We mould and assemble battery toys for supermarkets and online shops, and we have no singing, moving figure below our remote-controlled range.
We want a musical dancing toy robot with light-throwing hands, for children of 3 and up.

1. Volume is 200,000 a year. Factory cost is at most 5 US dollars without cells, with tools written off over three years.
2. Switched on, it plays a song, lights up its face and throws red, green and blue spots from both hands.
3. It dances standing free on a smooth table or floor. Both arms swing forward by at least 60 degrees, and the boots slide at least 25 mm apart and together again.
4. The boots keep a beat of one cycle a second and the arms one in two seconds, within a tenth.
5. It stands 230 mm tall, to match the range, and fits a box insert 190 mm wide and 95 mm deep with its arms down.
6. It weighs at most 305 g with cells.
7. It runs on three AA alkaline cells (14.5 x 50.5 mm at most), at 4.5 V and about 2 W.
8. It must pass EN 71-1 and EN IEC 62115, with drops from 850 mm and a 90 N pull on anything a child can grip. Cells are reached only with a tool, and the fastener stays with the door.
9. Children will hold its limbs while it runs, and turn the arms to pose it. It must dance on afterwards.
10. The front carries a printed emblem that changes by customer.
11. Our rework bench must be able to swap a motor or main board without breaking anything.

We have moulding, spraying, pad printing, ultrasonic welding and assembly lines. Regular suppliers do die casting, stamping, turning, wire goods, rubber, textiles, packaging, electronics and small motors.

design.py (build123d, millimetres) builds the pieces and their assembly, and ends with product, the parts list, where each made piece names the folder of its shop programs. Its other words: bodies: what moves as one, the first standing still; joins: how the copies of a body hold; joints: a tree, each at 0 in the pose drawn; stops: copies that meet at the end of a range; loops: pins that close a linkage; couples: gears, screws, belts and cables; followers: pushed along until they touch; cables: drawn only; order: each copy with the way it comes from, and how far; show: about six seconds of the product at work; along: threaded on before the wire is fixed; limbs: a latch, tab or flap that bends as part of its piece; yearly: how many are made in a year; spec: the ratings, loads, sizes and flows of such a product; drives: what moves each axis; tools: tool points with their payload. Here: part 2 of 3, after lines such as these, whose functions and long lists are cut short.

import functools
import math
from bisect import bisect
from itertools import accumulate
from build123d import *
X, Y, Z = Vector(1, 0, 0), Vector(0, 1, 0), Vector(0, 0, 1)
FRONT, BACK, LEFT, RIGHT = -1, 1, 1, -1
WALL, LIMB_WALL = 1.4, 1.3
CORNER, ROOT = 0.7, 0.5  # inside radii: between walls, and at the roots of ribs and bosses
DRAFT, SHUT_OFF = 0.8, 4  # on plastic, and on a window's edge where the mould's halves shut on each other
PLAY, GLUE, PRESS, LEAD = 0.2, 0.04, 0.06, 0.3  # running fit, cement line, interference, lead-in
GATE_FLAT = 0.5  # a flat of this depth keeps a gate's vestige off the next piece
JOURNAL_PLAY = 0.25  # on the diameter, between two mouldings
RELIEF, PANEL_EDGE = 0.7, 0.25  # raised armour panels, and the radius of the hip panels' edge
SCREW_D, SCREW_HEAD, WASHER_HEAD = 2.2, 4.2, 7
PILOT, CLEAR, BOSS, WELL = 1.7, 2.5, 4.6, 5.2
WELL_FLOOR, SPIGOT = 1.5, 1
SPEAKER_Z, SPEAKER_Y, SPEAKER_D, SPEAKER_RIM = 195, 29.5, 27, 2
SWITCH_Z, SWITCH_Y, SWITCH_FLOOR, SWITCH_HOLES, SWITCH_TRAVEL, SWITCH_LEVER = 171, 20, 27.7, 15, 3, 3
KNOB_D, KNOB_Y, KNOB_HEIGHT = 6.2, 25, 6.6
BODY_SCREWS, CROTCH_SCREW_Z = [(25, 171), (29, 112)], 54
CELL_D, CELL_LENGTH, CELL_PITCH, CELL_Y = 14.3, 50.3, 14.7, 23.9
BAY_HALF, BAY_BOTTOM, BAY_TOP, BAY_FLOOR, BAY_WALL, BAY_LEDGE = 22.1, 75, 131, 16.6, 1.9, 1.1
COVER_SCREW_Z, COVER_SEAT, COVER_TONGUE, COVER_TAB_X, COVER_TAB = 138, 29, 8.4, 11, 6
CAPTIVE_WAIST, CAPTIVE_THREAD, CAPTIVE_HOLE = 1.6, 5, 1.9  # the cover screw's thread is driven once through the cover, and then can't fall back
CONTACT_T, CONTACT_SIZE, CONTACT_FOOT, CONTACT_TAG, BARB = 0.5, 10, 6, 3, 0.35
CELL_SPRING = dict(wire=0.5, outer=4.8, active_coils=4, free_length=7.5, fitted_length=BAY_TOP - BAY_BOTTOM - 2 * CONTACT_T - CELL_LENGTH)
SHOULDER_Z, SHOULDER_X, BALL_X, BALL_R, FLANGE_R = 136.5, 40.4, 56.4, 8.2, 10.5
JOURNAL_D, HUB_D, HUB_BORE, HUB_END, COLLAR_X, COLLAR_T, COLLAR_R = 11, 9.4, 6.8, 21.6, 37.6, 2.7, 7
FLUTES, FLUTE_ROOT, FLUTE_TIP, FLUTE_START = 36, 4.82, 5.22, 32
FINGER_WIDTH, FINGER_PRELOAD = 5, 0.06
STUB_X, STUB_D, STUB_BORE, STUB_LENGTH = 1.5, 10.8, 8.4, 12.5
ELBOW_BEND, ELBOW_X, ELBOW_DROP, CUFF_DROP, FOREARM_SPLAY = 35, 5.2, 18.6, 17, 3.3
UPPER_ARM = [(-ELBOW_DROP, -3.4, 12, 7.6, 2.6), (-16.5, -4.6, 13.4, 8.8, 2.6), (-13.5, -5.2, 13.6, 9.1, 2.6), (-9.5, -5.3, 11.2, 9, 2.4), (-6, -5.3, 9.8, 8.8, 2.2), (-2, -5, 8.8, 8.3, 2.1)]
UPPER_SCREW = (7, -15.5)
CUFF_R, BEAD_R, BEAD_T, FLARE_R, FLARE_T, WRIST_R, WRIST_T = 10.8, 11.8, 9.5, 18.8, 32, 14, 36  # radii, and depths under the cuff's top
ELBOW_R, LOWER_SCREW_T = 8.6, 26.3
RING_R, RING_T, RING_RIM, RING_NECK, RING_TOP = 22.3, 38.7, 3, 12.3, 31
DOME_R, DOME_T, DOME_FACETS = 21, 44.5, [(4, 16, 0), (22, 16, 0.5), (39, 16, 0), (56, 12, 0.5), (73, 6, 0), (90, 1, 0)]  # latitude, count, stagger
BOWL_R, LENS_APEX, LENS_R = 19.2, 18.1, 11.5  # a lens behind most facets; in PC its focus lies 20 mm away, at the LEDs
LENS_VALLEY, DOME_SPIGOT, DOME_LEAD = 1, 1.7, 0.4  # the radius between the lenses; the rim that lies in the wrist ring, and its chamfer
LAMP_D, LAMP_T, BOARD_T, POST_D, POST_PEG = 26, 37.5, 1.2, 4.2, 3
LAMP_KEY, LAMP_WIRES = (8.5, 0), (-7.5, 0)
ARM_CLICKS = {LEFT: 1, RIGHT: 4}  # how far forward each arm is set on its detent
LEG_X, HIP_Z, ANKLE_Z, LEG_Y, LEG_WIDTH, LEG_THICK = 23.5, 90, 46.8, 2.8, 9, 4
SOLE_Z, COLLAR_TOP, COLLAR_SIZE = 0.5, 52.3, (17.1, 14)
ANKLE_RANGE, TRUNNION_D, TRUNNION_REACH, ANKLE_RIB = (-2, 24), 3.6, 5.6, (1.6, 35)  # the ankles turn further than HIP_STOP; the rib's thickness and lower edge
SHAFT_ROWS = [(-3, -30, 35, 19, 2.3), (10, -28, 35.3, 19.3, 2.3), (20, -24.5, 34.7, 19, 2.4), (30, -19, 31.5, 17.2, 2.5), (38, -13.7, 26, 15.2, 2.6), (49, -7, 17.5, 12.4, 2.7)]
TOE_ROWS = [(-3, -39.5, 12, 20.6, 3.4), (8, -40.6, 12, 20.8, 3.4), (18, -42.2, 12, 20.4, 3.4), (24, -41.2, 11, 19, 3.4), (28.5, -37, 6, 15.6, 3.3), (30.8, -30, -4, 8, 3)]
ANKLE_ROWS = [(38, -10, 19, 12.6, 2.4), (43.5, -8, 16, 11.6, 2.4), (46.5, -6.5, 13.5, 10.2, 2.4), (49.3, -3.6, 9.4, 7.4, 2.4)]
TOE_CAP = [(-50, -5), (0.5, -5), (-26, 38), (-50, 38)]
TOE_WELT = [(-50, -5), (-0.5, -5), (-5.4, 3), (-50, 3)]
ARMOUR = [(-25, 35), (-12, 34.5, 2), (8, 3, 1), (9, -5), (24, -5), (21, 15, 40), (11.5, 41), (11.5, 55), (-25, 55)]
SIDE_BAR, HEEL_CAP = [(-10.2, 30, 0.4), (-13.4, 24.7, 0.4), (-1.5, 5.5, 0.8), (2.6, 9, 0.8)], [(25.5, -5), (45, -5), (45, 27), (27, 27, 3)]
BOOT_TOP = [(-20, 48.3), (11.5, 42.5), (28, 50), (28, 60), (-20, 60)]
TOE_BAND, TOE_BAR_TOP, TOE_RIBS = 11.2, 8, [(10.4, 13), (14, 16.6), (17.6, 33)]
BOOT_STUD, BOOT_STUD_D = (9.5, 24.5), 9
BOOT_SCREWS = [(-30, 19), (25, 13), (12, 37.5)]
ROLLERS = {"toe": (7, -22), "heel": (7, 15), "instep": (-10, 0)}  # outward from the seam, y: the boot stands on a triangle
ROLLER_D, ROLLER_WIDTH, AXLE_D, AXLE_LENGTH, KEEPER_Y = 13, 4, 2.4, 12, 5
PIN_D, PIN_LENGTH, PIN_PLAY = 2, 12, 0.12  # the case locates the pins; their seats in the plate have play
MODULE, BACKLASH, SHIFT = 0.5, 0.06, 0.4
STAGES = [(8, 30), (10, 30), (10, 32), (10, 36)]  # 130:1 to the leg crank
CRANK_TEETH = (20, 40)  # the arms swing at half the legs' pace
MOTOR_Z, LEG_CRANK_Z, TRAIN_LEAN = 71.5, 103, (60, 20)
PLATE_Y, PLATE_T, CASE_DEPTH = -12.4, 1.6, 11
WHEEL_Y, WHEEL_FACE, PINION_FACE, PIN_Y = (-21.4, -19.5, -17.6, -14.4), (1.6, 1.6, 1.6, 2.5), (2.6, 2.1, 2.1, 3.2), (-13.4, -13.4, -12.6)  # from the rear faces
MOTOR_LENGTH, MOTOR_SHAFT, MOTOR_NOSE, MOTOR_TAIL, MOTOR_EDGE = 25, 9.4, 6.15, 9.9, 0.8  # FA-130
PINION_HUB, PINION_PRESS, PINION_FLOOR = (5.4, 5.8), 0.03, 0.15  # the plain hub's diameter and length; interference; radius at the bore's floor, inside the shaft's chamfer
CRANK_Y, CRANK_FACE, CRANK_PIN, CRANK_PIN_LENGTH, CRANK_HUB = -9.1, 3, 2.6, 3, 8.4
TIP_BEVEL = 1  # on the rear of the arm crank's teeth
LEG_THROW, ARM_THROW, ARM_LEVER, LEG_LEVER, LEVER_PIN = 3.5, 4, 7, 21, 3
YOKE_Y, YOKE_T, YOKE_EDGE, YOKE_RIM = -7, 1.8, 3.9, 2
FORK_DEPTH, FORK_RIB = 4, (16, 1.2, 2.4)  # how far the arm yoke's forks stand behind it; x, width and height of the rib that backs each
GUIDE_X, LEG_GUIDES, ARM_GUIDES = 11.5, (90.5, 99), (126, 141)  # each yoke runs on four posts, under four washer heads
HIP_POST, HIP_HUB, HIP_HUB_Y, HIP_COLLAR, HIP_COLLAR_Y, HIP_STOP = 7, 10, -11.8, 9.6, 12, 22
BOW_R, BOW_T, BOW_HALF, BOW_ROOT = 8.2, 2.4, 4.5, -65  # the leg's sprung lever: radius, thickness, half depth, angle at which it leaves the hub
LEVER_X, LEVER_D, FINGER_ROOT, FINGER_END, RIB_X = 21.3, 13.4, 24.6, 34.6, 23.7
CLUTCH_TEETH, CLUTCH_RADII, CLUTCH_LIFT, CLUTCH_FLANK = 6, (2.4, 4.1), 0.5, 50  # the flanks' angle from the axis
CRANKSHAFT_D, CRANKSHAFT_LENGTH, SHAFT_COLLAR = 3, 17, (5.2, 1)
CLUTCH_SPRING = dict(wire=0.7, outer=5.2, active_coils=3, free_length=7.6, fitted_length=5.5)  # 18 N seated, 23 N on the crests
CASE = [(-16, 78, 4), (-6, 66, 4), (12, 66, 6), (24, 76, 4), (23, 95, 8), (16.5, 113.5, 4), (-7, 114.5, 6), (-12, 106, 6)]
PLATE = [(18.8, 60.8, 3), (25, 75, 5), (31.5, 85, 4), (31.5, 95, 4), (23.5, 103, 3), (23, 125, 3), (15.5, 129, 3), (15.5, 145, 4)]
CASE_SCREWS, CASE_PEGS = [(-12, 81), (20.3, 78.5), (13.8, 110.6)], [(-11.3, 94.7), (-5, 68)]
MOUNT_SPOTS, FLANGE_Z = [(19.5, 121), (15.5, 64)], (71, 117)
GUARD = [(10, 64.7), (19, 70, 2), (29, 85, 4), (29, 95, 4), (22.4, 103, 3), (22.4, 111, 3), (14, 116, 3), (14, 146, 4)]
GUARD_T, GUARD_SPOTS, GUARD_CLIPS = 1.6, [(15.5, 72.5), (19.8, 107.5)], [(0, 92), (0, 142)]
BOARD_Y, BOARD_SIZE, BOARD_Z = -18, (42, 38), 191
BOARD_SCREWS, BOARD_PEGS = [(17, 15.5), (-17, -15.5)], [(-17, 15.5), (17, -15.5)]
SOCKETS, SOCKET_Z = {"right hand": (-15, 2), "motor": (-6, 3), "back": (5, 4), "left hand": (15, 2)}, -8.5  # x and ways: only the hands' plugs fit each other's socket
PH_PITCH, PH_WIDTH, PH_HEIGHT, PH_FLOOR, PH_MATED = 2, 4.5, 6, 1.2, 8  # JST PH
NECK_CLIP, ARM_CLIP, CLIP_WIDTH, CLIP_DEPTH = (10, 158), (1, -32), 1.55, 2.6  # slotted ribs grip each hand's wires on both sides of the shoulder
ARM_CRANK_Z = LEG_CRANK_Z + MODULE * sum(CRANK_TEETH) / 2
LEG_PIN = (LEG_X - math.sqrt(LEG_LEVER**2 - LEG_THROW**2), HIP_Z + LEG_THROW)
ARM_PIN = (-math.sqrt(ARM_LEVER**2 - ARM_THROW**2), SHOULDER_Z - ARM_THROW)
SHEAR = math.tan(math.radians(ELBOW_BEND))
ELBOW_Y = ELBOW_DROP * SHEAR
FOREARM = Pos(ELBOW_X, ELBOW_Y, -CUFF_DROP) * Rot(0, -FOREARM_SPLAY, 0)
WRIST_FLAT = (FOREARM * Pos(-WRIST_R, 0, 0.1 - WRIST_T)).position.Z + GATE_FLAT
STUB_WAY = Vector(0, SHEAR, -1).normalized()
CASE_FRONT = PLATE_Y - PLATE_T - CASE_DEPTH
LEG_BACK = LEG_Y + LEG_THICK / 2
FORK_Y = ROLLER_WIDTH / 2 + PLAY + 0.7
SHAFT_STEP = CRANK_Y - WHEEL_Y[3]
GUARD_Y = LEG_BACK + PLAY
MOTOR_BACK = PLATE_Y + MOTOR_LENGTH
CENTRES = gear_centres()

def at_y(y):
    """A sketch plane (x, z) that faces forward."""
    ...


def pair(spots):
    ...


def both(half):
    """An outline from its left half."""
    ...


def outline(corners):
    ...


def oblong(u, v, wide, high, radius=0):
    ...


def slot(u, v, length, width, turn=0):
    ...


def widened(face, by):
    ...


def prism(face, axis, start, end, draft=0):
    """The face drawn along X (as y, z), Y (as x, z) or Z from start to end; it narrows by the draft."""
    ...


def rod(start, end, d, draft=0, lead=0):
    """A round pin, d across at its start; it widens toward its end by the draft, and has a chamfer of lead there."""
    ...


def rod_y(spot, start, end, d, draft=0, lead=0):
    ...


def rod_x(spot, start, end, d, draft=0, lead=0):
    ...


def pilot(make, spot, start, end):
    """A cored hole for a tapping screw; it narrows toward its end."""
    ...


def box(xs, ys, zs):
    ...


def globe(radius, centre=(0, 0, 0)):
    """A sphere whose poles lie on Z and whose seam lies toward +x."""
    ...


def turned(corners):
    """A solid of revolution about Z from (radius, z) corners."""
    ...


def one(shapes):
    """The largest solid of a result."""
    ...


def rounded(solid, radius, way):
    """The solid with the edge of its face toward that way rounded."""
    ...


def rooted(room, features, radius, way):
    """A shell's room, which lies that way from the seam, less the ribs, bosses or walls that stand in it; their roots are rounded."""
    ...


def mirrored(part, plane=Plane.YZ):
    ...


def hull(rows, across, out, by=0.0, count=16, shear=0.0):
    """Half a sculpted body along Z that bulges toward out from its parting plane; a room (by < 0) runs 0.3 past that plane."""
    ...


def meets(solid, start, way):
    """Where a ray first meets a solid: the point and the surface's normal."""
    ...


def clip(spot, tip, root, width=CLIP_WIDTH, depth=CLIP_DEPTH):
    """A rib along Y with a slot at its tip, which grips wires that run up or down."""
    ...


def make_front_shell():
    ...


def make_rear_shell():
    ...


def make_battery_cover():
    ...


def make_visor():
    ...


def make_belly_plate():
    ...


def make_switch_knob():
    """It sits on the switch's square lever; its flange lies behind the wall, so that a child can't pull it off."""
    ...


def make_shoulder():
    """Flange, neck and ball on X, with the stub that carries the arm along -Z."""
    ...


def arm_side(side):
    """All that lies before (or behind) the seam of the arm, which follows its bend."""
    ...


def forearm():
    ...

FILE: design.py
def arm_screws():
    """Each screw's place (x, z) and the y of the face under its head."""
    lower = (FOREARM * Pos(0, 0, -LOWER_SCREW_T)).position
    return [(UPPER_SCREW, ELBOW_Y + 1.4), ((lower.X, lower.Z), ELBOW_Y + SPIGOT + WELL_FLOOR)]


def ball_seat(side):
    return rod_y((0, 0), -12, 12, 2 * (BALL_R + 0.12 - 12 * math.tan(math.radians(SHUT_OFF))), SHUT_OFF) if side == FRONT else globe(BALL_R + 0.1)


@functools.cache
def arm_half(side):
    slope = (FLARE_R - BEAD_R) / (FLARE_T - BEAD_T)
    hollow = turned([(0, 0.6), (5.6, 0.4), (ELBOW_R - LIMB_WALL, -BEAD_T + 1), (BEAD_R - 1.4 + slope, -BEAD_T - 1, CORNER), (FLARE_R - 2, -FLARE_T + 1.4, CORNER),
                     (RING_NECK + 2, -RING_TOP - 1.45), (RING_NECK + 0.1 + LEAD, -RING_TOP - 1.5), (RING_NECK + 0.1, -RING_TOP - 1.5 - LEAD),
                     (RING_NECK + 0.1, -WRIST_T + 0.1 + LEAD), (RING_NECK + 0.2 + LEAD, -WRIST_T), (0, -WRIST_T)])
    with BuildPart() as room:
        add(FOREARM * hollow)
        add(hull(UPPER_ARM, X, Y * side, -LIMB_WALL, 10, SHEAR))
        split(bisect_by=Plane((0, 10.5 * SHEAR, -10.5), z_dir=(0, 0.02 * side, 1)), keep=Keep.BOTTOM)
        add(rod(X * STUB_X, X * STUB_X + STUB_WAY * (STUB_LENGTH + 1), STUB_D + 2 * GLUE))
        add([rod_y(spot, ELBOW_Y - 5 * side, ELBOW_Y + 30 * side, BOSS - 0.3 if side == FRONT else WELL + 2, 0.5) for spot, _ in arm_screws()], mode=Mode.SUBTRACT)
        if side == FRONT:
            add(prism(oblong(*ARM_CLIP, 4.4, 1.1), Y, ELBOW_Y + 1, -10, -0.6), mode=Mode.SUBTRACT)
    with BuildPart() as half:
        add(FOREARM * forearm() & arm_side(side))
        add(hull(UPPER_ARM, X, Y * side, 0, 10, SHEAR))
        add([room.part, ball_seat(side)], mode=Mode.SUBTRACT)
        split(bisect_by=Plane.XY.offset(WRIST_FLAT))
        if side == FRONT:
            add([rod_y(spot, ELBOW_Y - 4.5, y - WELL_FLOOR, BOSS - 0.3, -0.5, LEAD) for spot, y in arm_screws()])
            add(prism(oblong(*ARM_CLIP, CLIP_WIDTH, 2), Y, ELBOW_Y + 0.1, ELBOW_Y - CLIP_DEPTH), mode=Mode.SUBTRACT)
            add([pilot(rod_y, spot, ELBOW_Y + SPIGOT, y) for (spot, _), y in zip(arm_screws(), (4.2, ELBOW_Y - 13))], mode=Mode.SUBTRACT)
        else:
            add([hole for spot, y in arm_screws() for hole in (rod_y(spot, y, 45, WELL - 0.4, DRAFT), rod_y(spot, 5, y + 1, CLEAR), rod_y(spot, y - WELL_FLOOR, 5, BOSS - 0.1, 0.5))], mode=Mode.SUBTRACT)
    return half.part


def make_left_arm_front():
    return arm_half(FRONT)


def make_left_arm_back():
    return arm_half(BACK)


def make_right_arm_front():
    return mirrored(arm_half(FRONT))


def make_right_arm_back():
    return mirrored(arm_half(BACK))


def make_wrist_ring():
    """Its neck and collar are cemented in the forearm, so that it can't twist the wires; the lamp board sits on the boss inside."""
    rim, floor = -RING_T - RING_RIM, -RING_TOP - 1.3
    with BuildPart() as ring:
        add(turned([(POST_PEG / 2 - 0.05, -RING_TOP), (RING_NECK + 1.4, -RING_TOP), (RING_NECK + 1.4, floor), (RING_NECK, floor - 0.05, ROOT), (RING_NECK, -WRIST_T, ROOT),
                    (WRIST_R + 0.3, -WRIST_T - 0.05), (RING_R, -RING_T, 0.6), (RING_R - 0.05, rim), (DOME_R + 0.12, rim), (DOME_R + 0.1, -RING_T - 1.1, ROOT),
                    (DOME_R - 1.5, -RING_T - 1.1), (DOME_R - 2.2, -RING_T - 0.3), (WRIST_R + 0.3, -LAMP_T + 0.2), (RING_NECK - 1.2, -LAMP_T + 0.2), (RING_NECK - 1.3, floor, CORNER),
                    (3.1, floor, ROOT), (3, -LAMP_T), (POST_PEG / 2 + 0.01, -LAMP_T)]))
        add([rod((*LAMP_KEY, floor + 0.5), (*LAMP_KEY, -LAMP_T), 3.6, -DRAFT), rod((*LAMP_KEY, floor), (*LAMP_KEY, -LAMP_T - 1.6), 1.9)])  # clocks the board
        add(rod((*LAMP_WIRES, -RING_TOP + 1), (*LAMP_WIRES, floor - 0.5), 5.6), mode=Mode.SUBTRACT)
    return ring.part


def facet_normals(rings):
    return [(latitude, X.rotate(Axis.Y, latitude).rotate(Axis.Z, (k + stagger) * 360 / count)) for latitude, count, stagger in rings for k in range(count)]


@functools.cache
def make_dome():
    """Around the middle of its sphere; the facets lie in staggered rings, which makes them hexagons. Each lens throws one spot of each colour."""
    top = DOME_T - RING_T - 1.1
    rim = top - DOME_SPIGOT
    blank = rod((0, 0, rim), (0, 0, -25), 2 * DOME_R, -DRAFT)
    for latitude, normal in facet_normals(DOME_FACETS):
        blank = one(blank.split(Plane(normal * (DOME_R - (0.25 if latitude < 10 else 0.5)), z_dir=normal), Keep.BOTTOM))
    room = turned([(0, top + 1), (BOWL_R + 0.2, top + 1), (BOWL_R - 0.05, -BOWL_R, BOWL_R - 0.5), (0, -BOWL_R)]).rotate(Axis.Z, 180 / DOME_FACETS[1][1])
    for _, normal in facet_normals(DOME_FACETS[1:-1]):  # lenses in the top ring would hold the core, and the post stands on the last facet
        room = one(room - Solid.make_sphere(LENS_R, Plane(normal * (LENS_APEX + LENS_R), x_dir=normal, z_dir=normal.cross(Z))))
    with BuildPart() as dome:
        add([blank, rod((0, 0, rim), (0, 0, top), 2 * DOME_R, -0.5, DOME_LEAD)])
        split(bisect_by=Plane((DOME_R - GATE_FLAT, 0, rim), z_dir=X.rotate(Axis.Y, DRAFT)), keep=Keep.BOTTOM)
        split(bisect_by=Plane.YZ.offset(DOME_R - GATE_FLAT), keep=Keep.BOTTOM)
        add(room.fillet(LENS_VALLEY, [edge for edge in room.edges() if edge.bounding_box().max.Z < 0]), mode=Mode.SUBTRACT)
        add(rod((0, 0, -BOWL_R - 0.5), (0, 0, -BOWL_R + 3.2), POST_D + 1.8))  # socket that keeps the post in
        add(rod((0, 0, -BOWL_R + 0.2), (0, 0, 0), POST_D - 0.6 + JOURNAL_PLAY), mode=Mode.SUBTRACT)
    return dome.part


def make_dome_post():
    tip = LAMP_T + BOARD_T - DOME_T - DOME_R + 2.3
    with BuildPart() as post:
        add(turned([(0, 5.5), (POST_PEG / 2 - 0.3, 5.5), (POST_PEG / 2, 5.2), (POST_PEG / 2, 0), (3, 0), (3, -1.2), (POST_D / 2, -1.6), (POST_D / 2 - 0.3, tip + 3),
                    (POST_D / 2 - 0.3, tip + 0.3), (POST_D / 2 - 0.6, tip), (0, tip)]))
    return post.part


def make_lamp_board():
    with BuildPart() as board:
        with BuildSketch():
            Circle(LAMP_D / 2)
            Circle(POST_PEG / 2 + 0.1, mode=Mode.SUBTRACT)
            with Locations(LAMP_KEY):
                Circle(1.1, mode=Mode.SUBTRACT)
        extrude(amount=BOARD_T)
    return board.part


# ---------------------------------------------------------------- Legs and boots
@functools.cache
def boot_body(name, by=0.0):
    return hull({"shaft": SHAFT_ROWS, "toe": TOE_ROWS, "ankle": ANKLE_ROWS}[name], Y, X, by, 8 if name == "ankle" else 16)


def side_cut(corners, draft=0):
    return prism(outline(corners), X, -1, 30, draft)


def level(z, slope):
    """A plane at that height on the boot's seam, which rises outward by slope degrees."""
    return Plane((0, 0, z), z_dir=Z.rotate(Axis.Y, -slope))


def boot_top(drop=0.0):
    """What is cut off the top of the boot's shaft; the rim falls toward the sides."""
    return prism(outline(BOOT_TOP), X, -4, 30).rotate(Axis((0, 0, 45), Y), 9).translate((0, 0, -drop))


@functools.cache
def stud_plane():
    point, normal = meets(boot_body("shaft", 0.9), (40, *BOOT_STUD), -X)
    return Plane(point, z_dir=normal)


def boot_stud(by=0.0):
    """The dome on each side of the boot, or the room behind it."""
    r = BOOT_STUD_D / 2
    return stud_plane().location * turned([(0, by - 1.2), (r + 0.6, by - 1.2), (r - 1.9, by + 2.1, 4), (0, by + 2.4)])


@functools.cache
def boot_skin():
    wide, deep = COLLAR_SIZE
    with BuildPart() as shaft:
        add(boot_body("shaft"))
        add(boot_body("shaft", 0.9) & side_cut(ARMOUR))
        add([boot_body("shaft", 0.4) & side_cut(panel) for panel in (SIDE_BAR, HEEL_CAP)])
        add(boot_body("shaft", RELIEF) & side_cut([(24.5, -5), (45, -5), (45, 5), (24.5, 5)]))  # welt of the heel
        add(boot_body("shaft", 1.5) & prism(oblong(0, 39.7, 19, 6.4, 1.6), Y, -30, 0))  # plaque on the instep
        add(boot_top(), mode=Mode.SUBTRACT)
    with BuildPart() as skin:
        add([shaft.part, boot_body("toe") & side_cut(TOE_CAP, 0.6), boot_body("ankle")])
        add(boot_body("toe", RELIEF) & prism(outline([(-50, -5), (-21, -5), (-21, 40), (-50, 40)]), X, -1, TOE_BAND, DRAFT))
        add(boot_body("toe", RELIEF + 0.4) & prism(outline([(-50, -5), (-30, -5), (-30, TOE_BAR_TOP), (-50, TOE_BAR_TOP)]), X, -1, TOE_BAND + 0.3, DRAFT))  # toe bar
        add([boot_body("toe", RELIEF + 0.6) & prism(outline([(-50, low), (-30, low), (-30, high), (-50, high)]), X, -1, TOE_BAND - 2.3, DRAFT) for low, high in TOE_RIBS])
        add(boot_body("toe", 0.5) & side_cut(TOE_WELT, DRAFT))
        add(hull([(z, LEG_Y - deep / 2, LEG_Y + deep / 2, wide / 2, 3) for z in (47, 55)], Y, X, count=2))
        add(boot_stud())
        split(bisect_by=level(SOLE_Z, DRAFT))
        split(bisect_by=level(COLLAR_TOP, -DRAFT), keep=Keep.BOTTOM)
    return skin.part


def leg_opening(inner):
    """The slot in the collar; its end stops the ankle."""
    swing = math.radians(abs(ANKLE_RANGE[inner]))
    reach = LEG_WIDTH / 2 / math.cos(swing) + (COLLAR_TOP - ANKLE_Z - 0.1) * math.tan(swing)
    return prism(oblong(LEG_Y, ANKLE_Z + 3, LEG_THICK + 2 * PLAY + 0.1, 20), X, -1, reach, 0.5)


def rollers_of(inner):
    return [(abs(x), y) for x, y in ROLLERS.values() if (x < 0) == inner]


def roller_window(x, y):
    """The slot in the sole, and a rebate under it whose edges lean"""
    end, width = x + 5.2, ROLLER_WIDTH + 2 * PLAY + 0.2
    rebate = prism(oblong(y, SOLE_Z + 2, width - 0.1, 4), X, end, -1, -SHUT_OFF)
    return [prism(oblong(y, SOLE_Z + 1.5, width, 2.6), X, -1, end, 0.5), one(rebate.split(level(SOLE_Z + 0.7, -0.5), Keep.BOTTOM))]


@functools.cache
def boot_room():
    """The hollow of half a boot; it is rounded where sole, toe cap and rim meet the wall."""
    toe_end = [(y - LIMB_WALL * 1.2 * (y > -40), z) for y, z in TOE_CAP]
    with BuildPart() as room:
        for body in (boot_body("shaft", -LIMB_WALL) - boot_top(LIMB_WALL + 0.1), boot_body("toe", -LIMB_WALL) & side_cut(toe_end, 0.6)):
            body = one(body.split(level(SOLE_Z + LIMB_WALL, DRAFT)))
            add(body.fillet(CORNER, [edge for edge in body.edges() if edge.position_at(0.5).X > 0]))
        add([boot_body("ankle", -LIMB_WALL), boot_stud(-2.4)])
    return one(room.part)


@functools.cache
def boot_half(inner):
    """The half on +x of its seam. The outer half takes the screws' threads and carries all rollers in forks; the inner half closes the forks."""
    seat, axle, (rib, rib_end) = (AXLE_D + JOURNAL_PLAY) / 2, ROLLER_D / 2, ANKLE_RIB
    rollers = [(-x if inner else x, y) for x, y in ROLLERS.values()]
    forks = [prism(oblong(y + way * (KEEPER_Y if inner else FORK_Y), 4.5, 1.1, 12, 0.4), X, max(x + seat, -1) if inner else -1, 25, -0.5) for way in (1, -1) for x, y in rollers]
    bosses = [rod_x(spot, -1, 25, WELL + 2 if inner else BOSS - 0.3, 0.5) for spot in BOOT_SCREWS]
    with BuildPart() as room:
        add(rooted(boot_room(), forks + bosses[:2], ROOT, X))
        for way in (1, -1):
            cheek, end = LEG_THICK / 2 + PLAY + 0.15, TRUNNION_REACH + PLAY
            bearing = [(cheek, rib_end), (cheek + rib, rib_end), (cheek + rib, ANKLE_Z - 3.4), (end, ANKLE_Z - 3.4), (end, 55), (cheek, 55)]
            add(prism(outline([(LEG_Y + way * y, z) for y, z in bearing]), X, -1, 25, -0.5), mode=Mode.SUBTRACT)
        add(bosses[2:], mode=Mode.SUBTRACT)
    with BuildPart() as half:
        add(boot_skin())
        add([room.part, leg_opening(inner), *(cut for x, y in rollers_of(inner) for cut in roller_window(x, y))], mode=Mode.SUBTRACT)
        for x, y in rollers:
            if x < 0:  # these ribs reach across the seam
                add([prism(oblong(y + way * (KEEPER_Y if inner else FORK_Y), axle, 1.1, 7.8), X, 0.1, x + (seat if inner else -3), 0.5) for way in (1, -1)])
            if not inner:
                fork = outline([(x - 9, axle - seat - 0.15), (x + seat, axle - seat, seat - 0.1), (x + seat, axle + seat, seat - 0.1), (x - 9, axle + seat + 0.15)])
                add(prism(fork, Y, y - FORK_Y - 1, y + FORK_Y + 1), mode=Mode.SUBTRACT)
        add(rod_y((0, ANKLE_Z), LEG_Y - TRUNNION_REACH - PLAY - 0.05, LEG_Y + TRUNNION_REACH + PLAY + 0.05, TRUNNION_D + PLAY), mode=Mode.SUBTRACT)
        if inner:
            add([hole for spot in BOOT_SCREWS for hole in (rod_x(spot, SPIGOT + WELL_FLOOR, 30, WELL - 0.4, 0.6), rod_x(spot, -1, 5, CLEAR), rod_x(spot, -1, SPIGOT, BOSS))], mode=Mode.SUBTRACT)
        else:
            add([rod_x(spot, 0, -SPIGOT, BOSS - 0.3, lead=LEAD) for spot in BOOT_SCREWS])
            add([pilot(rod_x, spot, -SPIGOT, meets(boot_skin(), (40, *spot), -X)[0].X - 2.5) for spot in BOOT_SCREWS], mode=Mode.SUBTRACT)
    return half.part


def make_left_boot_outer():
    return boot_half(False)


def make_left_boot_inner():
    return mirrored(boot_half(True))


def make_right_boot_outer():
    return mirrored(boot_half(False))


def make_right_boot_inner():
    return boot_half(True)


def make_roller():
    r, half, end = ROLLER_D / 2, ROLLER_WIDTH / 2, AXLE_LENGTH / 2
    side = [(0, end), (AXLE_D / 2 - LEAD, end), (AXLE_D / 2, end - LEAD), (AXLE_D / 2, half), (1.8, half), (2, 1), (r - 1.6, 1), (r - 1.4, half - 0.3), (r - 0.03, half - 0.3, 0.5)]
    with BuildPart() as roller:
        add(turned([*side, (r, 0), *((radius, -z, *corner) for radius, z, *corner in reversed(side))]))
    return roller.part

def hip_bow(pin):
    """The leg's lever, which curls round the hub and runs on to its pin in the yoke.
    It is a spring of 1.6 N/mm: a leg that is forced goes to its stop with 13 N on the pin and 42 MPa in the bow, and comes back."""
    reach = math.hypot(*pin)
    leaves = math.degrees(math.atan2(pin[1], pin[0]) - math.acos(BOW_R / reach))
    rim = [(BOW_T / 2 - 0.05, -BOW_HALF), (BOW_T / 2, LEG_Y - LEG_THICK / 2), (BOW_T / 2 - 0.04, BOW_HALF)]
    section = (Pos(BOW_R, 0) * outline(both(rim))).rotate(Axis.Y, -leaves)
    with BuildPart() as bow:
        revolve(section, Axis.Y, leaves - BOW_ROOT)
        extrude(section, math.sqrt(reach**2 - BOW_R**2) + 1, Z.rotate(Axis.Y, -leaves))
    return bow.part


def hip_post(by=0.0):
    return rod_y((0, 0), PLATE_Y, HIP_COLLAR_Y + 1, HIP_POST + by, -0.6)


@functools.cache
def make_left_leg():
    """Around the hip's axis: a lattice bar down to the ankle's trunnions, a long hub, and the sprung lever."""
    length, front = HIP_Z - ANKLE_Z, LEG_Y - LEG_THICK / 2
    pin, spoke = (LEG_PIN[0] - LEG_X, LEG_THROW), Rot(0, 0, BOW_ROOT) * oblong(BOW_R - 1.3, 0.2, 5.4, BOW_T + 0.6, 0.8)
    with BuildPart() as leg:
        add(prism(slot(0, -length / 2, length + LEG_WIDTH, LEG_WIDTH, 90), Y, front, LEG_BACK, 0.5))
        with BuildSketch() as lattice:
            with Locations((0, -length / 2 - 3.5)):
                Rectangle(LEG_WIDTH - 3, length - 13)
            for k in range(3):
                with Locations((0, -length + 3 + (k + 0.5) * (length - 8) / 3)):
                    Rectangle(1.2, 16, rotation=27 if k % 2 else -27, mode=Mode.SUBTRACT)
        add([prism(face, Y, y, y + way * 1.2) for face in lattice.sketch.faces() if face.area > 2 for y, way in ((front, 1), (LEG_BACK, -1))], mode=Mode.SUBTRACT)
        add([rod_y((0, 0), front, y, HIP_HUB, -0.5) for y in (HIP_HUB_Y, LEG_BACK)])
        add([hip_bow(pin), *(prism(spoke, Y, front, y, 0.5) for y in (-BOW_HALF, BOW_HALF))])
        add([rod_y(pin, front, YOKE_Y + 0.4, LEVER_PIN + 1, -0.5), rod_y(pin, YOKE_Y + 1, YOKE_Y - YOKE_T - 0.8, LEVER_PIN, lead=LEAD)])
        add([rod_y((0, -length), LEG_Y, LEG_Y + way * TRUNNION_REACH, TRUNNION_D, lead=LEAD) for way in (FRONT, BACK)])
        add([hip_post(PLAY), rod_y((0, 0), HIP_HUB_Y + LEAD + 0.1, HIP_HUB_Y - 0.1, HIP_POST, 45)], mode=Mode.SUBTRACT)
    return leg.part


def make_right_leg():
    return mirrored(make_left_leg())


def gear(teeth, shift=0.0):
    """Involute teeth of 20 degrees, one of them on +X. Pinions are shifted out and topped, their wheels shifted in."""
    pitch, pressure = MODULE * teeth / 2, math.radians(20)
    base, root = pitch * math.cos(pressure), pitch - MODULE * (1.25 - shift)
    tip = pitch + MODULE * (shift + (0.85 if shift > 0 else 1.05 if shift < 0 else 1))
    half = (MODULE * (math.pi / 2 + 2 * shift * math.tan(pressure)) - BACKLASH) / (2 * pitch) + math.tan(pressure) - pressure

    def point(radius, k, way):
        roll = math.acos(min(base / radius, 1))
        angle = 2 * math.pi * k / teeth + way * (half - math.tan(roll) + roll)
        return Vector(radius * math.cos(angle), radius * math.sin(angle))

    foot, edges = max(base, root), []
    for k in range(teeth):
        for way in (-1, 1):
            edges.append(Edge.make_three_point_arc(*(point(r, k, way) for r in (foot, (foot + tip) / 2, tip))))
            if foot > root:
                edges.append(Edge.make_line(point(root, k, way), point(foot, k, way)))
        edges += [Edge.make_line(point(tip, k, -1), point(tip, k, 1)), Edge.make_line(point(root, k, 1), point(root, k + 1, -1))]
    face = Face(Wire(edges))
    return face if face.normal_at().Z > 0 else -face


def gear_phases():
    """How far each shaft is turned, from the motor to the leg crank (whose pin stands at the top), so that all teeth mesh."""
    phases = [90]
    for (pinion, wheel), (x0, z0), (x1, z1) in reversed(list(zip(STAGES, CENTRES, CENTRES[1:]))):
        line = math.degrees(math.atan2(z0 - z1, x0 - x1))
        phases.insert(0, line + 180 - 180 / pinion + (line - phases[0]) * wheel / pinion)
    return phases


def make_motor_pinion():
    """It is pushed on until the shaft meets the bore's floor, on z = 0; the bore is straight, and most of the grip lies in the plain hub."""
    hub_d, hub = PINION_HUB
    teeth = PLATE_Y - MOTOR_SHAFT - WHEEL_Y[0] - 0.8
    with BuildPart() as pinion:
        with BuildSketch(Plane.XY.offset(teeth)):
            add(gear(STAGES[0][0], SHIFT))
        extrude(amount=PINION_FACE[0])
        add(rod((0, 0, teeth), (0, 0, teeth - hub), hub_d, -0.5))
        r, mouth = (PIN_D - PINION_PRESS) / 2, teeth - hub
        add(turned([(0, mouth), (r + LEAD, mouth), (r, mouth + LEAD), (r, 0, PINION_FLOOR), (0, 0)]), mode=Mode.SUBTRACT)
    return pinion.part


def compound_gear(stage):
    """The wheel of that stage on z = 0, and the next stage's pinion under it."""
    with BuildPart() as gears:
        with BuildSketch():
            add(gear(STAGES[stage][1], -SHIFT))
        extrude(amount=WHEEL_FACE[stage])
        with BuildSketch():
            add(gear(STAGES[stage + 1][0], SHIFT))
        extrude(amount=-PINION_FACE[stage + 1])
        Hole(PIN_D / 2 + 0.05)
    return gears.part


def make_compound_gear_30():
    return compound_gear(0)


def make_compound_gear_32():
    return compound_gear(2)


def clutch_teeth(z, by=0.0):
    """Radial ridges on the plane z, with flat crests and shallow flanks."""
    crest, slope = 0.2 + by, math.tan(math.radians(CLUTCH_FLANK))
    ridge = outline(both([(crest, z + CLUTCH_LIFT + by), (crest + (CLUTCH_LIFT + by + 0.1) * slope, z - 0.1)]))
    return [prism(ridge, X, CLUTCH_RADII[0] - 3 * by, CLUTCH_RADII[1] + 3 * by).rotate(Axis.Z, k * 360 / CLUTCH_TEETH) for k in range(CLUTCH_TEETH)]


def make_output_gear():
    """It runs free on the crankshaft; the spring holds its grooves on the leg crank's ridges."""
    with BuildPart() as wheel:
        with BuildSketch():
            add(gear(STAGES[3][1], -SHIFT))
            Circle(CRANKSHAFT_D / 2 + 0.05, mode=Mode.SUBTRACT)
        extrude(amount=WHEEL_FACE[3])
        add(clutch_teeth(0, 0.02), mode=Mode.SUBTRACT)
    return wheel.part


def crank_pin(throw):
    with BuildPart() as pin:
        with Locations((throw, 0, 0)):
            Cylinder(CRANK_PIN / 2, CRANK_PIN_LENGTH, align=(Align.CENTER, Align.CENTER, Align.MAX))
        chamfer(pin.edges().sort_by(Axis.Z)[0], 0.2)
    return pin.part


def make_leg_crank():
    with BuildPart() as crank:
        with BuildSketch():
            add(gear(CRANK_TEETH[0]))
        extrude(amount=CRANK_FACE)
        with BuildSketch(Plane.XY.offset(CRANK_FACE)):
            Circle(CRANK_HUB / 2)
        extrude(amount=SHAFT_STEP - CRANK_FACE)
        add([crank_pin(LEG_THROW), *clutch_teeth(SHAFT_STEP)])
        with Locations((0, 0, SHAFT_STEP)):
            CounterSinkHole((PIN_D - PRESS) / 2, PIN_D / 2 + 0.2, counter_sink_angle=90)
    return crank.part


def tip_bevel():
    """The ring that is taken off the arm crank's teeth, where the leg crank's pin passes over their tips."""
    tip = MODULE * (CRANK_TEETH[1] / 2 + 1)
    return turned([(tip - TIP_BEVEL, 0), (tip + 2 * TIP_BEVEL, 0), (tip + TIP_BEVEL / 2, 1.5 * TIP_BEVEL)])


def make_arm_crank():
    with BuildPart() as crank:
        with BuildSketch():
            add(gear(CRANK_TEETH[1]).rotate(Axis.Z, 180 / CRANK_TEETH[1]))
        extrude(amount=CRANK_FACE)
        with BuildSketch(Plane.XY.offset(CRANK_FACE)):
            Circle(MODULE * CRANK_TEETH[1] / 2 - 2)
            Circle(3.4, mode=Mode.SUBTRACT)
        extrude(amount=1.6 - CRANK_FACE, mode=Mode.SUBTRACT)
        add(tip_bevel(), mode=Mode.SUBTRACT)
        add(crank_pin(ARM_THROW))
        Hole(1.9)
    return crank.part


def make_pin():
    with BuildPart() as pin:
        Cylinder(PIN_D / 2, PIN_LENGTH, align=(Align.CENTER, Align.CENTER, Align.MIN))
        chamfer(pin.edges().filter_by(GeomType.CIRCLE), 0.25)
    return pin.part


COLLAR_AT = SHAFT_STEP + WHEEL_FACE[3] + CLUTCH_SPRING["fitted_length"]
CRANKSHAFT = [(0, LEAD), (PIN_D / 2 - 0.25, LEAD), (PIN_D / 2, LEAD + 0.25), (PIN_D / 2, SHAFT_STEP), (CRANKSHAFT_D / 2, SHAFT_STEP), (CRANKSHAFT_D / 2, COLLAR_AT),
              (SHAFT_COLLAR[0] / 2, COLLAR_AT), (SHAFT_COLLAR[0] / 2, COLLAR_AT + SHAFT_COLLAR[1]), (PIN_D / 2, COLLAR_AT + SHAFT_COLLAR[1]),
              (PIN_D / 2, CRANKSHAFT_LENGTH - 0.25), (PIN_D / 2 - 0.25, CRANKSHAFT_LENGTH), (0, CRANKSHAFT_LENGTH)]


def make_crankshaft():
    """The leg crank is pressed over the knurl up to the step, which sets the length of the clutch spring under the collar."""
    with BuildPart() as shaft:
        with BuildSketch(Plane.XZ):
            add(outline(CRANKSHAFT))
        revolve(axis=Axis.Z)
    return shaft.part


def coil(wire, outer, fitted_length, **_):
    with BuildPart() as spring:
        with BuildSketch():
            Circle(outer / 2)
            Circle(outer / 2 - wire, mode=Mode.SUBTRACT)
        extrude(amount=fitted_length)
    return spring.part


def make_clutch_spring():
    return coil(**CLUTCH_SPRING)


def make_cell_spring():
    return coil(**CELL_SPRING)


def guide_slots(posts, shift, rim=0.0):
    """The slots that run on the gearbox's posts, or the lobes round them; they reach past the posts by the stroke, and their ends clear it by the running play."""
    length = posts[1] - posts[0] + abs(shift) + BOSS + 2 * PLAY
    return [slot(way * GUIDE_X, (sum(posts) + shift) / 2, length + 2 * rim, BOSS + 0.15 + 2 * rim, 90) for way in (LEFT, RIGHT)]


def make_leg_yoke():
    """Drawn at the top of its stroke, z = 0 being its rear face."""
    with BuildPart() as yoke:
        with BuildSketch():
            add(outline(both([(GUIDE_X - 1, LEG_CRANK_Z + LEG_THROW + YOKE_EDGE), (GUIDE_X - 1, LEG_PIN[1] - YOKE_EDGE)])))
            add(guide_slots(LEG_GUIDES, 2 * LEG_THROW, YOKE_RIM))
            add(guide_slots(LEG_GUIDES, 2 * LEG_THROW), mode=Mode.SUBTRACT)
            add(slot(0, LEG_CRANK_Z + LEG_THROW, 2 * LEG_THROW + CRANK_PIN + 1, CRANK_PIN + PLAY), mode=Mode.SUBTRACT)
            add(slot(0, LEG_PIN[1], 2 * LEG_PIN[0] + LEVER_PIN + 2, LEVER_PIN + PLAY), mode=Mode.SUBTRACT)
        extrude(amount=YOKE_T)
    return yoke.part


def make_arm_yoke():
    """Drawn at the bottom of its stroke; a fork at each side takes a shoulder lever's pin.
    A rib backs each fork, and the web between two posts' slots ties it in, so that it keeps the pin while an arm is clicked round by hand."""
    crank, fork, (rib_x, rib_width, rib_height) = ARM_CRANK_Z - ARM_THROW, ARM_PIN[1], FORK_RIB
    low, high = ARM_GUIDES[0] - 2 * ARM_THROW, ARM_GUIDES[1]
    ribs = [oblong(x, z, rib_width, high - low) for x, z in pair([(rib_x, (low + high) / 2)])]
    with BuildPart() as yoke:
        with BuildSketch():
            add(outline(both([(LEVER_X - 0.3, fork + 4.2, 1), (LEVER_X - 0.3, fork - 4.2, 1), (GUIDE_X + 3, fork - 7.5), (GUIDE_X + 1, crank + 1), (7, crank - 3.2, 3)])))
            add(guide_slots(ARM_GUIDES, -2 * ARM_THROW, YOKE_RIM) + ribs)
            for post in ARM_GUIDES:
                add(guide_slots((post, post), -2 * ARM_THROW), mode=Mode.SUBTRACT)
            add(slot(0, crank, 2 * ARM_THROW + CRANK_PIN + 1, CRANK_PIN + PLAY), mode=Mode.SUBTRACT)
        extrude(amount=YOKE_T)
        with BuildSketch():
            add(ribs)
        extrude(amount=-rib_height)
        with BuildSketch():
            with Locations(*pair([(LEVER_X - 3.1, fork)])):
                Rectangle(5.6, 6.4)
        extrude(amount=-FORK_DEPTH)
        with BuildSketch():
            with Locations(*pair([(LEVER_X - 1.3, fork)])):
                Rectangle(6, LEVER_PIN + PLAY)
        extrude(amount=5, both=True, mode=Mode.SUBTRACT)
    return yoke.part


def make_shoulder_lever():
    """A sleeve on Z with the pin on +X. Two spring fingers lie in the shoulder's flutes: they drive the arm, and click when it is forced."""
    with BuildPart() as lever:
        with BuildSketch(Plane.XY.offset(LEVER_X)):
            Circle(LEVER_D / 2 + 0.8)
            with Locations((ARM_LEVER, 0)):
                Circle(LEVER_PIN / 2 + 1)
        extrude(amount=1.5)
        add(rod((0, 0, LEVER_X), (0, 0, FINGER_ROOT), LEVER_D + 0.04, -0.5))
        with BuildSketch(Plane.XY.offset(FINGER_ROOT)):
            Circle(LEVER_D / 2 - 0.25)
            Circle(FLUTE_TIP + 0.03, mode=Mode.SUBTRACT)
            Rectangle(FINGER_WIDTH, 20, mode=Mode.INTERSECT)
        extrude(amount=FINGER_END - FINGER_ROOT, taper=0.5)
        for turn in (0, 180):  # each finger's tooth is drawn into its flute by the preload
            point = FLUTE_ROOT - 0.03 - FINGER_PRELOAD
            tooth = outline([(-0.06, point), (0.06, point), (0.8, FLUTE_TIP + 0.1), (-0.8, FLUTE_TIP + 0.1)])
            add(Solid.extrude(Pos(0, 0, FINGER_ROOT) * tooth, (0, 0.1, FINGER_END - FINGER_ROOT)).rotate(Axis.Z, turn))
        add(rod((ARM_LEVER, 0, LEVER_X + 1), (ARM_LEVER, 0, LEVER_X - 3.9), LEVER_PIN, lead=LEAD))
        add(rod((0, 0, LEVER_X - 1), (0, 0, FINGER_ROOT), HUB_D - 0.02, 0.5), mode=Mode.SUBTRACT)
    return lever.part


def motor_outline(by=0.0):
    """The can of an FA-130 motor: 20.1 across, 15.1 over the flats."""
    with BuildSketch() as can:
        Circle(20.1 / 2 + by)
        Rectangle(30, 15.1 + 2 * by, mode=Mode.INTERSECT)
    return can.face()


GUIDES = pair([(GUIDE_X, z) for z in LEG_GUIDES + ARM_GUIDES])
HIPS = pair([(LEG_X, HIP_Z)])


def corings():
    """The hollows of the hip posts and of the guard's pillars."""
    front = PLATE_Y - PLATE_T - 1
    return [rod_y(hip, HIP_COLLAR_Y + 1, front, HIP_POST - 3.3, 0.6) for hip in HIPS] + [rod_y(spot, GUARD_Y - 9, front, 2.1, 0.6) for spot in pair(GUARD_SPOTS)]


@functools.cache
def make_gearbox_plate():
    """The rear half of the gearbox: the gears lie before it, and motor, cranks, yokes and legs behind."""
    front, post_top = PLATE_Y - PLATE_T, YOKE_Y + PLAY
    with BuildPart() as plate:
        with BuildSketch(at_y(PLATE_Y)):
            add(outline(both(PLATE)))
        extrude(amount=PLATE_T)
        add(prism(Pos(0, MOTOR_Z) * motor_outline(1.55), Y, PLATE_Y, PLATE_Y + 12, 0.6))
        add(rounded(prism(Pos(0, MOTOR_Z) * motor_outline(0.1), Y, PLATE_Y, PLATE_Y + 13, -0.6), CORNER, -Y), mode=Mode.SUBTRACT)
        add([rod_y(spot, PLATE_Y, post_top, BOSS, -0.5, LEAD) for spot in GUIDES])
        add([prism(oblong(*spot, BOSS + 2.2, 1.1), Y, PLATE_Y, YOKE_Y - YOKE_T - 0.1, 0.5) for spot in GUIDES])  # the yokes slide on these
        add([rod_y(spot, GUARD_Y, PLATE_Y, BOSS - 0.2, 0.5) for spot in pair(GUARD_SPOTS)])
        fillet([edge for wire in plate.faces().filter_by(Plane.XZ).sort_by(SortBy.AREA)[-2].inner_wires() for edge in wire.edges()], ROOT)
        flange = prism(outline(both(PLATE)), Y, PLATE_Y, YOKE_Y, 0.6) - rounded(prism(widened(outline(both(PLATE)), -1.7), Y, PLATE_Y, YOKE_Y + 1, -0.6), CORNER, -Y)
        add(flange & prism(oblong(0, sum(FLANGE_Z) / 2, 70, FLANGE_Z[1] - FLANGE_Z[0]), Y, PLATE_Y, YOKE_Y + 1, 1))  # carries the hips' load to the mounts
        add([pilot(rod_y, spot, post_top, PLATE_Y + 0.3) for spot in GUIDES], mode=Mode.SUBTRACT)
        add([pilot(rod_y, spot, GUARD_Y, GUARD_Y - 7.5) for spot in pair(GUARD_SPOTS)], mode=Mode.SUBTRACT)
        for hip in HIPS:  # the posts' far ends lie in the guard's collars
            add(rod_y(hip, HIP_HUB_Y - PLAY, PLATE_Y, HIP_HUB - 0.6, 30))
            add(rod_y(hip, PLATE_Y, HIP_COLLAR_Y, HIP_POST, -0.6, LEAD))
            fillet(plate.edges(Select.LAST).filter_by(GeomType.CIRCLE).sort_by(Axis.Y)[0], ROOT)
        add(corings(), mode=Mode.SUBTRACT)
        add([rod_y((0, ARM_CRANK_Z), PLATE_Y, CRANK_Y - 0.1, 3.6, lead=LEAD), rod_y((0, ARM_CRANK_Z), PLATE_Y, CRANK_Y - CRANK_FACE - 0.1, 6.4)])
        add(rod_y(CENTRES[3], PLATE_Y + 1, PLATE_Y, 3.6, 45))  # floors the seat of the third pin, which is as deep as the plate
        for stage, spot in enumerate(CENTRES[1:4]):
            boss = WHEEL_Y[stage] + PINION_FACE[stage + 1] + 0.15
            add(rod_y(spot, boss, front + 0.1, 4, 0.5))
            add([rod_y(spot, PIN_Y[stage] + 0.15, -25, PIN_D + PIN_PLAY, 0.6), rod_y(spot, boss + LEAD, boss - 0.1, PIN_D + PIN_PLAY - 0.05, 45)], mode=Mode.SUBTRACT)
        with BuildSketch(at_y(PLATE_Y + 0.5)):
            for spots, d in (([(0, MOTOR_Z)], MOTOR_NOSE + 0.05), ([(0, LEG_CRANK_Z)], CRANK_HUB + PLAY), (CASE_SCREWS + pair(MOUNT_SPOTS), CLEAR), (CASE_PEGS, PIN_D + 0.15)):
                with Locations(*spots):
                    Circle(d / 2)
        extrude(amount=PLATE_T + 0.5, mode=Mode.SUBTRACT)
    return plate.part


@functools.cache
def make_gearbox_case():
    """The front half: a tray with the seats of the gears' pins."""
    rim, floor = PLATE_Y - PLATE_T, CASE_FRONT + WALL
    with BuildPart() as case:
        add(rounded(prism(outline(CASE), Y, rim, CASE_FRONT, DRAFT), CORNER + 1.25, -Y))
        add(rounded(prism(widened(outline(CASE), -1.25), Y, rim, floor, DRAFT), CORNER, -Y), mode=Mode.SUBTRACT)
        add([rod_y(spot, rim, floor - 0.1, BOSS, 0.5) for spot in CASE_SCREWS] + [rod_y(spot, rim, floor - 0.1, 3, 0.5) for spot in CASE_PEGS])
        add([rod_y(spot, rim, rim + PLATE_T - 0.2, PIN_D, lead=LEAD) for spot in CASE_PEGS])
        add([pilot(rod_y, spot, rim, floor + 0.3) for spot in CASE_SCREWS], mode=Mode.SUBTRACT)
        for stage, spot in enumerate(CENTRES[1:4]):
            add(rod_y(spot, WHEEL_Y[stage] - WHEEL_FACE[stage] - 0.15, CASE_FRONT + 0.5, 3.9, 0.5))
            add(rod_y(spot, CASE_FRONT + 0.5, CASE_FRONT - 1.4, 4.4))
            add(rod_y(spot, PIN_Y[stage] - PIN_LENGTH, rim, PIN_D - PINION_PRESS), mode=Mode.SUBTRACT)
        add(rod_y(CENTRES[4], CASE_FRONT + 0.5, CASE_FRONT - 1.4, 5))
        add(rod_y(CENTRES[4], rim, CASE_FRONT - 2, PIN_D + 0.1), mode=Mode.SUBTRACT)
    return case.part


def motor_cup(by=0.0):
    """The room in the guard's cup, or the cup's outside."""
    return rounded(prism(Pos(0, MOTOR_Z) * motor_outline(0.05 + by), Y, MOTOR_BACK + by, GUARD_Y - (not by), -0.6), CORNER + by, Y)


def cup_mouth():
    """The cup is open below this plane, for the motor's tags."""
    return Plane((0, GUARD_Y, GUARD[0][1]), z_dir=Z.rotate(Axis.X, SHUT_OFF))


@functools.cache
def make_gearbox_guard():
    """It closes the gearbox from behind: it clamps the motor's tail, carries the ends of the hip posts, and keeps the wires out of the linkage."""
    back = GUARD_Y + GUARD_T
    with BuildPart() as guard:
        with BuildSketch(at_y(back)):
            add([outline(both(GUARD)), Pos(0, MOTOR_Z) * motor_outline(WALL + 2 * ROOT)])
        extrude(amount=GUARD_T)
        add([motor_cup(WALL), *(rod_y(hip, HIP_COLLAR_Y, back, HIP_COLLAR - 0.1, 0.5) for hip in HIPS)])
        fillet([edge for wire in guard.faces().filter_by(Plane.XZ).sort_by(SortBy.AREA)[-2].inner_wires() for edge in wire.edges()], ROOT)
        split(bisect_by=cup_mouth())
        add([clip(spot, back + CLIP_DEPTH + 0.6, back) for spot in GUARD_CLIPS])
        add([motor_cup(), rod_y((0, MOTOR_Z), 0, 20, MOTOR_TAIL + 0.1)], mode=Mode.SUBTRACT)
        add(prism(oblong(-CELL_PITCH / 2 - 0.1, BAY_BOTTOM + 0.25, CONTACT_TAG + 1, 1.8), Y, MOTOR_BACK - 0.1, 20), mode=Mode.SUBTRACT)  # clears a contact's tag
        for x, z in HIPS:
            add([Pos(x, 0, z) * hip_post(0.1), rod_y((x, z), GUARD_Y + 0.5, GUARD_Y - 0.1, HIP_POST - 0.4, 45)], mode=Mode.SUBTRACT)
        add([rod_y(spot, GUARD_Y, back, CLEAR) for spot in pair(GUARD_SPOTS)], mode=Mode.SUBTRACT)
    return guard.part


# ---------------------------------------------------------------- Electrics and bought parts
def contact_outline(width, tag):
    """A battery contact in the flat: its foot stands on the bay's floor at y = 0, and the barbed tag goes through it."""
    top = CELL_Y - BAY_FLOOR + CONTACT_SIZE / 2
    foot = [(width / 2, CORNER + PLAY, 0.5), (CONTACT_FOOT / 2, CORNER + PLAY, 0.3), (CONTACT_FOOT / 2, 0, 0.3)]
    return both([(width / 2, top, 1), *foot, (CONTACT_TAG / 2, 0, 0.2), (CONTACT_TAG / 2, -WALL - 0.15),
                 (CONTACT_TAG / 2 + BARB, -WALL - 0.15), (CONTACT_TAG / 2 - 0.1, -WALL - 1), (CONTACT_TAG / 2 - 0.1, -tag, 0.5)])


BRIDGE_CONTACT, TAG_CONTACT = contact_outline(CELL_PITCH + CONTACT_SIZE, 3), contact_outline(CONTACT_SIZE, 5.5)


def contact(corners):
    with BuildPart() as plate:
        with BuildSketch():
            add(outline(corners))
        extrude(amount=CONTACT_T)
    return plate.part


def make_bridge_contact():
    return contact(BRIDGE_CONTACT)


def make_tag_contact():
    return contact(TAG_CONTACT)


def make_main_board():
    with BuildPart() as board:
        with BuildSketch():
            RectangleRounded(*BOARD_SIZE, 1.5)
            with Locations(*BOARD_SCREWS, *BOARD_PEGS):
                Circle(CLEAR / 2, mode=Mode.SUBTRACT)
        extrude(amount=BOARD_T)
    return board.part


def plug_nose(ways, by=0.0):
    """The part of a JST PH plug that lies in its socket, with the rib that keys it."""
    half = (ways + 1) * PH_PITCH / 2 - 0.55 + by
    return [box((-half, half), (-1.75 - by, 1.75 + by), (PH_FLOOR, PH_HEIGHT)), box((-0.7 - by, 0.7 + by), (0, PH_WIDTH / 2), (PH_FLOOR + 1, PH_HEIGHT))]


def socket(ways):
    """JST B2B-, B3B- or B4B-PH-K, without its pins; z = 0 stands on the board."""
    with BuildPart() as housing:
        with BuildSketch():
            Rectangle((ways + 1) * PH_PITCH - 0.1, PH_WIDTH)
        extrude(amount=PH_HEIGHT)
        add(plug_nose(ways), mode=Mode.SUBTRACT)
    return housing.part


def plug(ways):
    """JST PHR-2, -3 or -4; it holds by friction."""
    with BuildPart() as housing:
        with BuildSketch(Plane.XY.offset(PH_HEIGHT)):
            Rectangle((ways + 1) * PH_PITCH - 0.2, PH_WIDTH)
        extrude(amount=PH_MATED - PH_HEIGHT)
        add(plug_nose(ways, 0.01))
    return housing.part


def make_hand_socket():
    return socket(SOCKETS["left hand"][1])


def make_hand_plug():
    return plug(SOCKETS["left hand"][1])


def make_motor_socket():
    return socket(SOCKETS["motor"][1])


def make_motor_plug():
    return plug(SOCKETS["motor"][1])


def make_back_socket():
    return socket(SOCKETS["back"][1])


def make_back_plug():
    return plug(SOCKETS["back"][1])


def make_motor():
    with BuildPart() as motor:
        with BuildSketch():
            add(motor_outline())
        extrude(amount=-MOTOR_LENGTH)
        fillet(motor.faces().filter_by(Plane.XY).edges(), MOTOR_EDGE)
        add([rod((0, 0, 0), (0, 0, 1.7), MOTOR_NOSE), rod((0, 0, -MOTOR_LENGTH), (0, 0, -MOTOR_LENGTH - 2.3), MOTOR_TAIL)])
        add([box((x - 0.75, x + 0.75), (-9.5, -7), (-24, -23.6)) for x in (3.5, -3.5)])  # solder tags
        add(rod((0, 0, -28), (0, 0, 2), PIN_D + 0.06), mode=Mode.SUBTRACT)
        add(rod((0, 0, -19), (0, 0, -3), 13), mode=Mode.SUBTRACT)
    return motor.part


def make_motor_rotor():
    with BuildPart() as rotor:
        add([rod((0, 0, -28.6), (0, 0, MOTOR_SHAFT), PIN_D, lead=0.2), rod((0, 0, -18.8), (0, 0, -3.2), 12.4)])
    return rotor.part


def make_speaker():
    r = SPEAKER_D / 2
    with BuildPart() as speaker:
        add(turned([(0, -0.9), (r - 1.8, -0.6), (r - 1.5, 0), (r, 0), (r, -SPEAKER_RIM), (r - 2, -SPEAKER_RIM), (7, -3.4), (7, -5.4), (0, -5.4)]))
    return speaker.part


def make_switch():
    """Slide switch SS-12F15 with mounting ears; z = 0 is the face of its plate."""
    with BuildPart() as switch:
        with BuildSketch():
            RectangleRounded(SWITCH_HOLES + 4.6, 5.7, 1)
            with Locations(*pair([(SWITCH_HOLES / 2, 0)])):
                Circle(CLEAR / 2 - 0.05, mode=Mode.SUBTRACT)
        extrude(amount=-0.5)
        add([box((-5.2, 5.2), (-2.85, 2.85), (-5.5, 0)), *(box((x - 0.2, x + 0.2), (-0.8, 0.8), (-8.5, -5)) for x in (-3, 0, 3))])
        reach = (SWITCH_LEVER + SWITCH_TRAVEL) / 2
        add([box((-reach, reach), (-1.55, 1.55), (-1, 1)), box((-reach - 1.2, reach + 1.2), (-2.05, 2.05), (-3.05, -0.55))], mode=Mode.SUBTRACT)
    return switch.part


def make_switch_slider():
    half = SWITCH_LEVER / 2
    with BuildPart() as slider:
        add([box((-half, half), (-half, half), (-1, 8)), box((-half - 1.15, half + 1.15), (-2, 2), (-3, -0.6))])
    return slider.part


def make_cell():
    r = CELL_D / 2
    with BuildPart() as cell:
        add(turned([(0, 0), (r - 0.4, 0), (r, 0.5), (r, CELL_LENGTH - 1.7), (r - 0.4, CELL_LENGTH - 1.2), (2.55, CELL_LENGTH - 1.2), (2.55, CELL_LENGTH), (0, CELL_LENGTH)]))
    return cell.part


def tapping_screw(length, washer=False, waist=0.0):
    r, seat = SCREW_HEAD / 2, [(WASHER_HEAD / 2, 0), (WASHER_HEAD / 2, 0.5), (SCREW_HEAD / 2, 0.5)] if washer else [(SCREW_HEAD / 2, 0)]
    tip = [(0.7, -length), (SCREW_D / 2, 0.5 - length)] if waist else [(0.2, -length), (SCREW_D / 2, 1.75 - length)]
    shank = [(SCREW_D / 2, -waist), (CAPTIVE_WAIST / 2, -waist), (CAPTIVE_WAIST / 2, 0)] if waist else [(SCREW_D / 2, 0)]
    with BuildPart() as screw:
        add(turned([(0, -length), *tip, *shank, *seat, (r, 1.05), (r - 0.7, 1.8), (0, 1.8)]))
        with Locations((0, 0, 1.8)):
            Box(2.2, 0.5, 1.8, mode=Mode.SUBTRACT)
            Box(0.5, 2.2, 1.8, mode=Mode.SUBTRACT)
    return screw.part


def make_screw():
    return tapping_screw(6.5)


def make_long_screw():
    return tapping_screw(9.5)


def make_yoke_screw():
    return tapping_screw(4.5, washer=True)


def make_cover_screw():
    return tapping_screw(WELL_FLOOR + 2 * CAPTIVE_THREAD, waist=WELL_FLOOR + CAPTIVE_THREAD)


# ---------------------------------------------------------------- Places
SIDES = {"left": LEFT, "right": RIGHT}
ARM = {way: Pos(way * BALL_X, 0, SHOULDER_Z) * Rot(-ARM_CLICKS[way] * 360 / FLUTES, 0, 0) for way in (LEFT, RIGHT)}
DETENT = {way: [ELBOW_BEND + end * 90 - ARM_CLICKS[way] * 360 / FLUTES for end in (-1, 1)] for way in (LEFT, RIGHT)}
LEVER = {way: Plane((0, 0, SHOULDER_Z), x_dir=(0, ARM_PIN[0], -ARM_THROW), z_dir=X * way).location for way in (LEFT, RIGHT)}
WRIST = {way: ARM[way] * Pos(way * ELBOW_X, ELBOW_Y, -CUFF_DROP) * Rot(0, -way * FOREARM_SPLAY, 0) for way in (LEFT, RIGHT)}
HAND = {way: WRIST[way] * Rot(0, 0, 90 - 90 * way) for way in (LEFT, RIGHT)}
BOOT = {way: Pos(way * LEG_X, 0, 0) for way in (LEFT, RIGHT)}


def forward(spot, y, turn=0):
    """A place at (x, z) whose Z points forward."""
    return at_y(y).location * Pos(*spot) * Rot(0, 0, turn)


def backward(spot, y):
    return Plane((spot[0], y, spot[1]), x_dir=X, z_dir=Y).location


def on_board(name):
    return backward((SOCKETS[name][0], BOARD_Z + SOCKET_Z), BOARD_Y)


def in_bay(x, end, lift):
    """A place that stands on the bay's bottom wall, or hangs from its top wall."""
    return Pos(x, CELL_Y, end) * Rot(0, 0 if end == BAY_BOTTOM else 180, 0) * Pos(0, 0, lift)


if __name__ == "__main__":
    ways, phase = (LEFT, RIGHT), gear_phases()
    minus_ends = [(CELL_PITCH, BAY_BOTTOM), (0, BAY_TOP), (-CELL_PITCH, BAY_BOTTOM)]
    screw, long_screw, yoke_screw, pin = make_screw(), make_long_screw(), make_yoke_screw(), make_pin()
    shoulder, lever, ring, post, lamp = make_shoulder(), make_shoulder_lever(), make_wrist_ring(), make_dome_post(), make_lamp_board()
    cell, cell_spring, tag, bridge, gear_30, roller = make_cell(), make_cell_spring(), make_tag_contact(), make_bridge_contact(), make_compound_gear_30(), make_roller()
    assembly = Compound(children=[
        Location() * make_front_shell(),  # Front shell-1
        Location() * make_rear_shell(),  # Rear shell-1
        Location() * make_battery_cover(),  # Battery cover-1
        Location() * make_visor(),  # Visor-1
        Location() * make_belly_plate(),  # Belly plate-1
        *[backward(spot, SPIGOT + WELL_FLOOR) * long_screw for spot in pair(BODY_SCREWS)],  # Shell screw
        backward((0, CROTCH_SCREW_Z), WELL_FLOOR) * screw,  # Crotch screw-1
        backward((0, COVER_SCREW_Z), COVER_SEAT + WELL_FLOOR) * make_cover_screw(),  # Cover screw-1
        forward((0, BOARD_Z), BOARD_Y) * make_main_board(),  # Main board-1
        *[backward((x, BOARD_Z + z), BOARD_Y) * screw for x, z in BOARD_SCREWS],  # Board screw
        *[on_board(f"{side} hand") * make_hand_socket() for side in SIDES],  # Hand socket
        *[on_board(f"{side} hand") * make_hand_plug() for side in SIDES],  # Hand plug
        on_board("motor") * make_motor_socket(),  # Motor socket-1
        on_board("motor") * make_motor_plug(),  # Motor plug-1
        on_board("back") * make_back_socket(),  # Back socket-1
        on_board("back") * make_back_plug(),  # Back plug-1
        backward((0, SPEAKER_Z), SPEAKER_Y) * make_speaker(),  # Speaker-1
        backward((0, SWITCH_Z), SWITCH_Y) * make_switch(),  # Switch-1

        backward((-SWITCH_TRAVEL / 2, SWITCH_Z), SWITCH_Y) * make_switch_slider(),  # Switch slider-1
        backward((-SWITCH_TRAVEL / 2, SWITCH_Z), KNOB_Y) * make_switch_knob(),  # Switch knob-1
        *[forward(spot, SWITCH_Y - 0.5) * screw for spot in pair([(SWITCH_HOLES / 2, SWITCH_Z)])],  # Switch screw
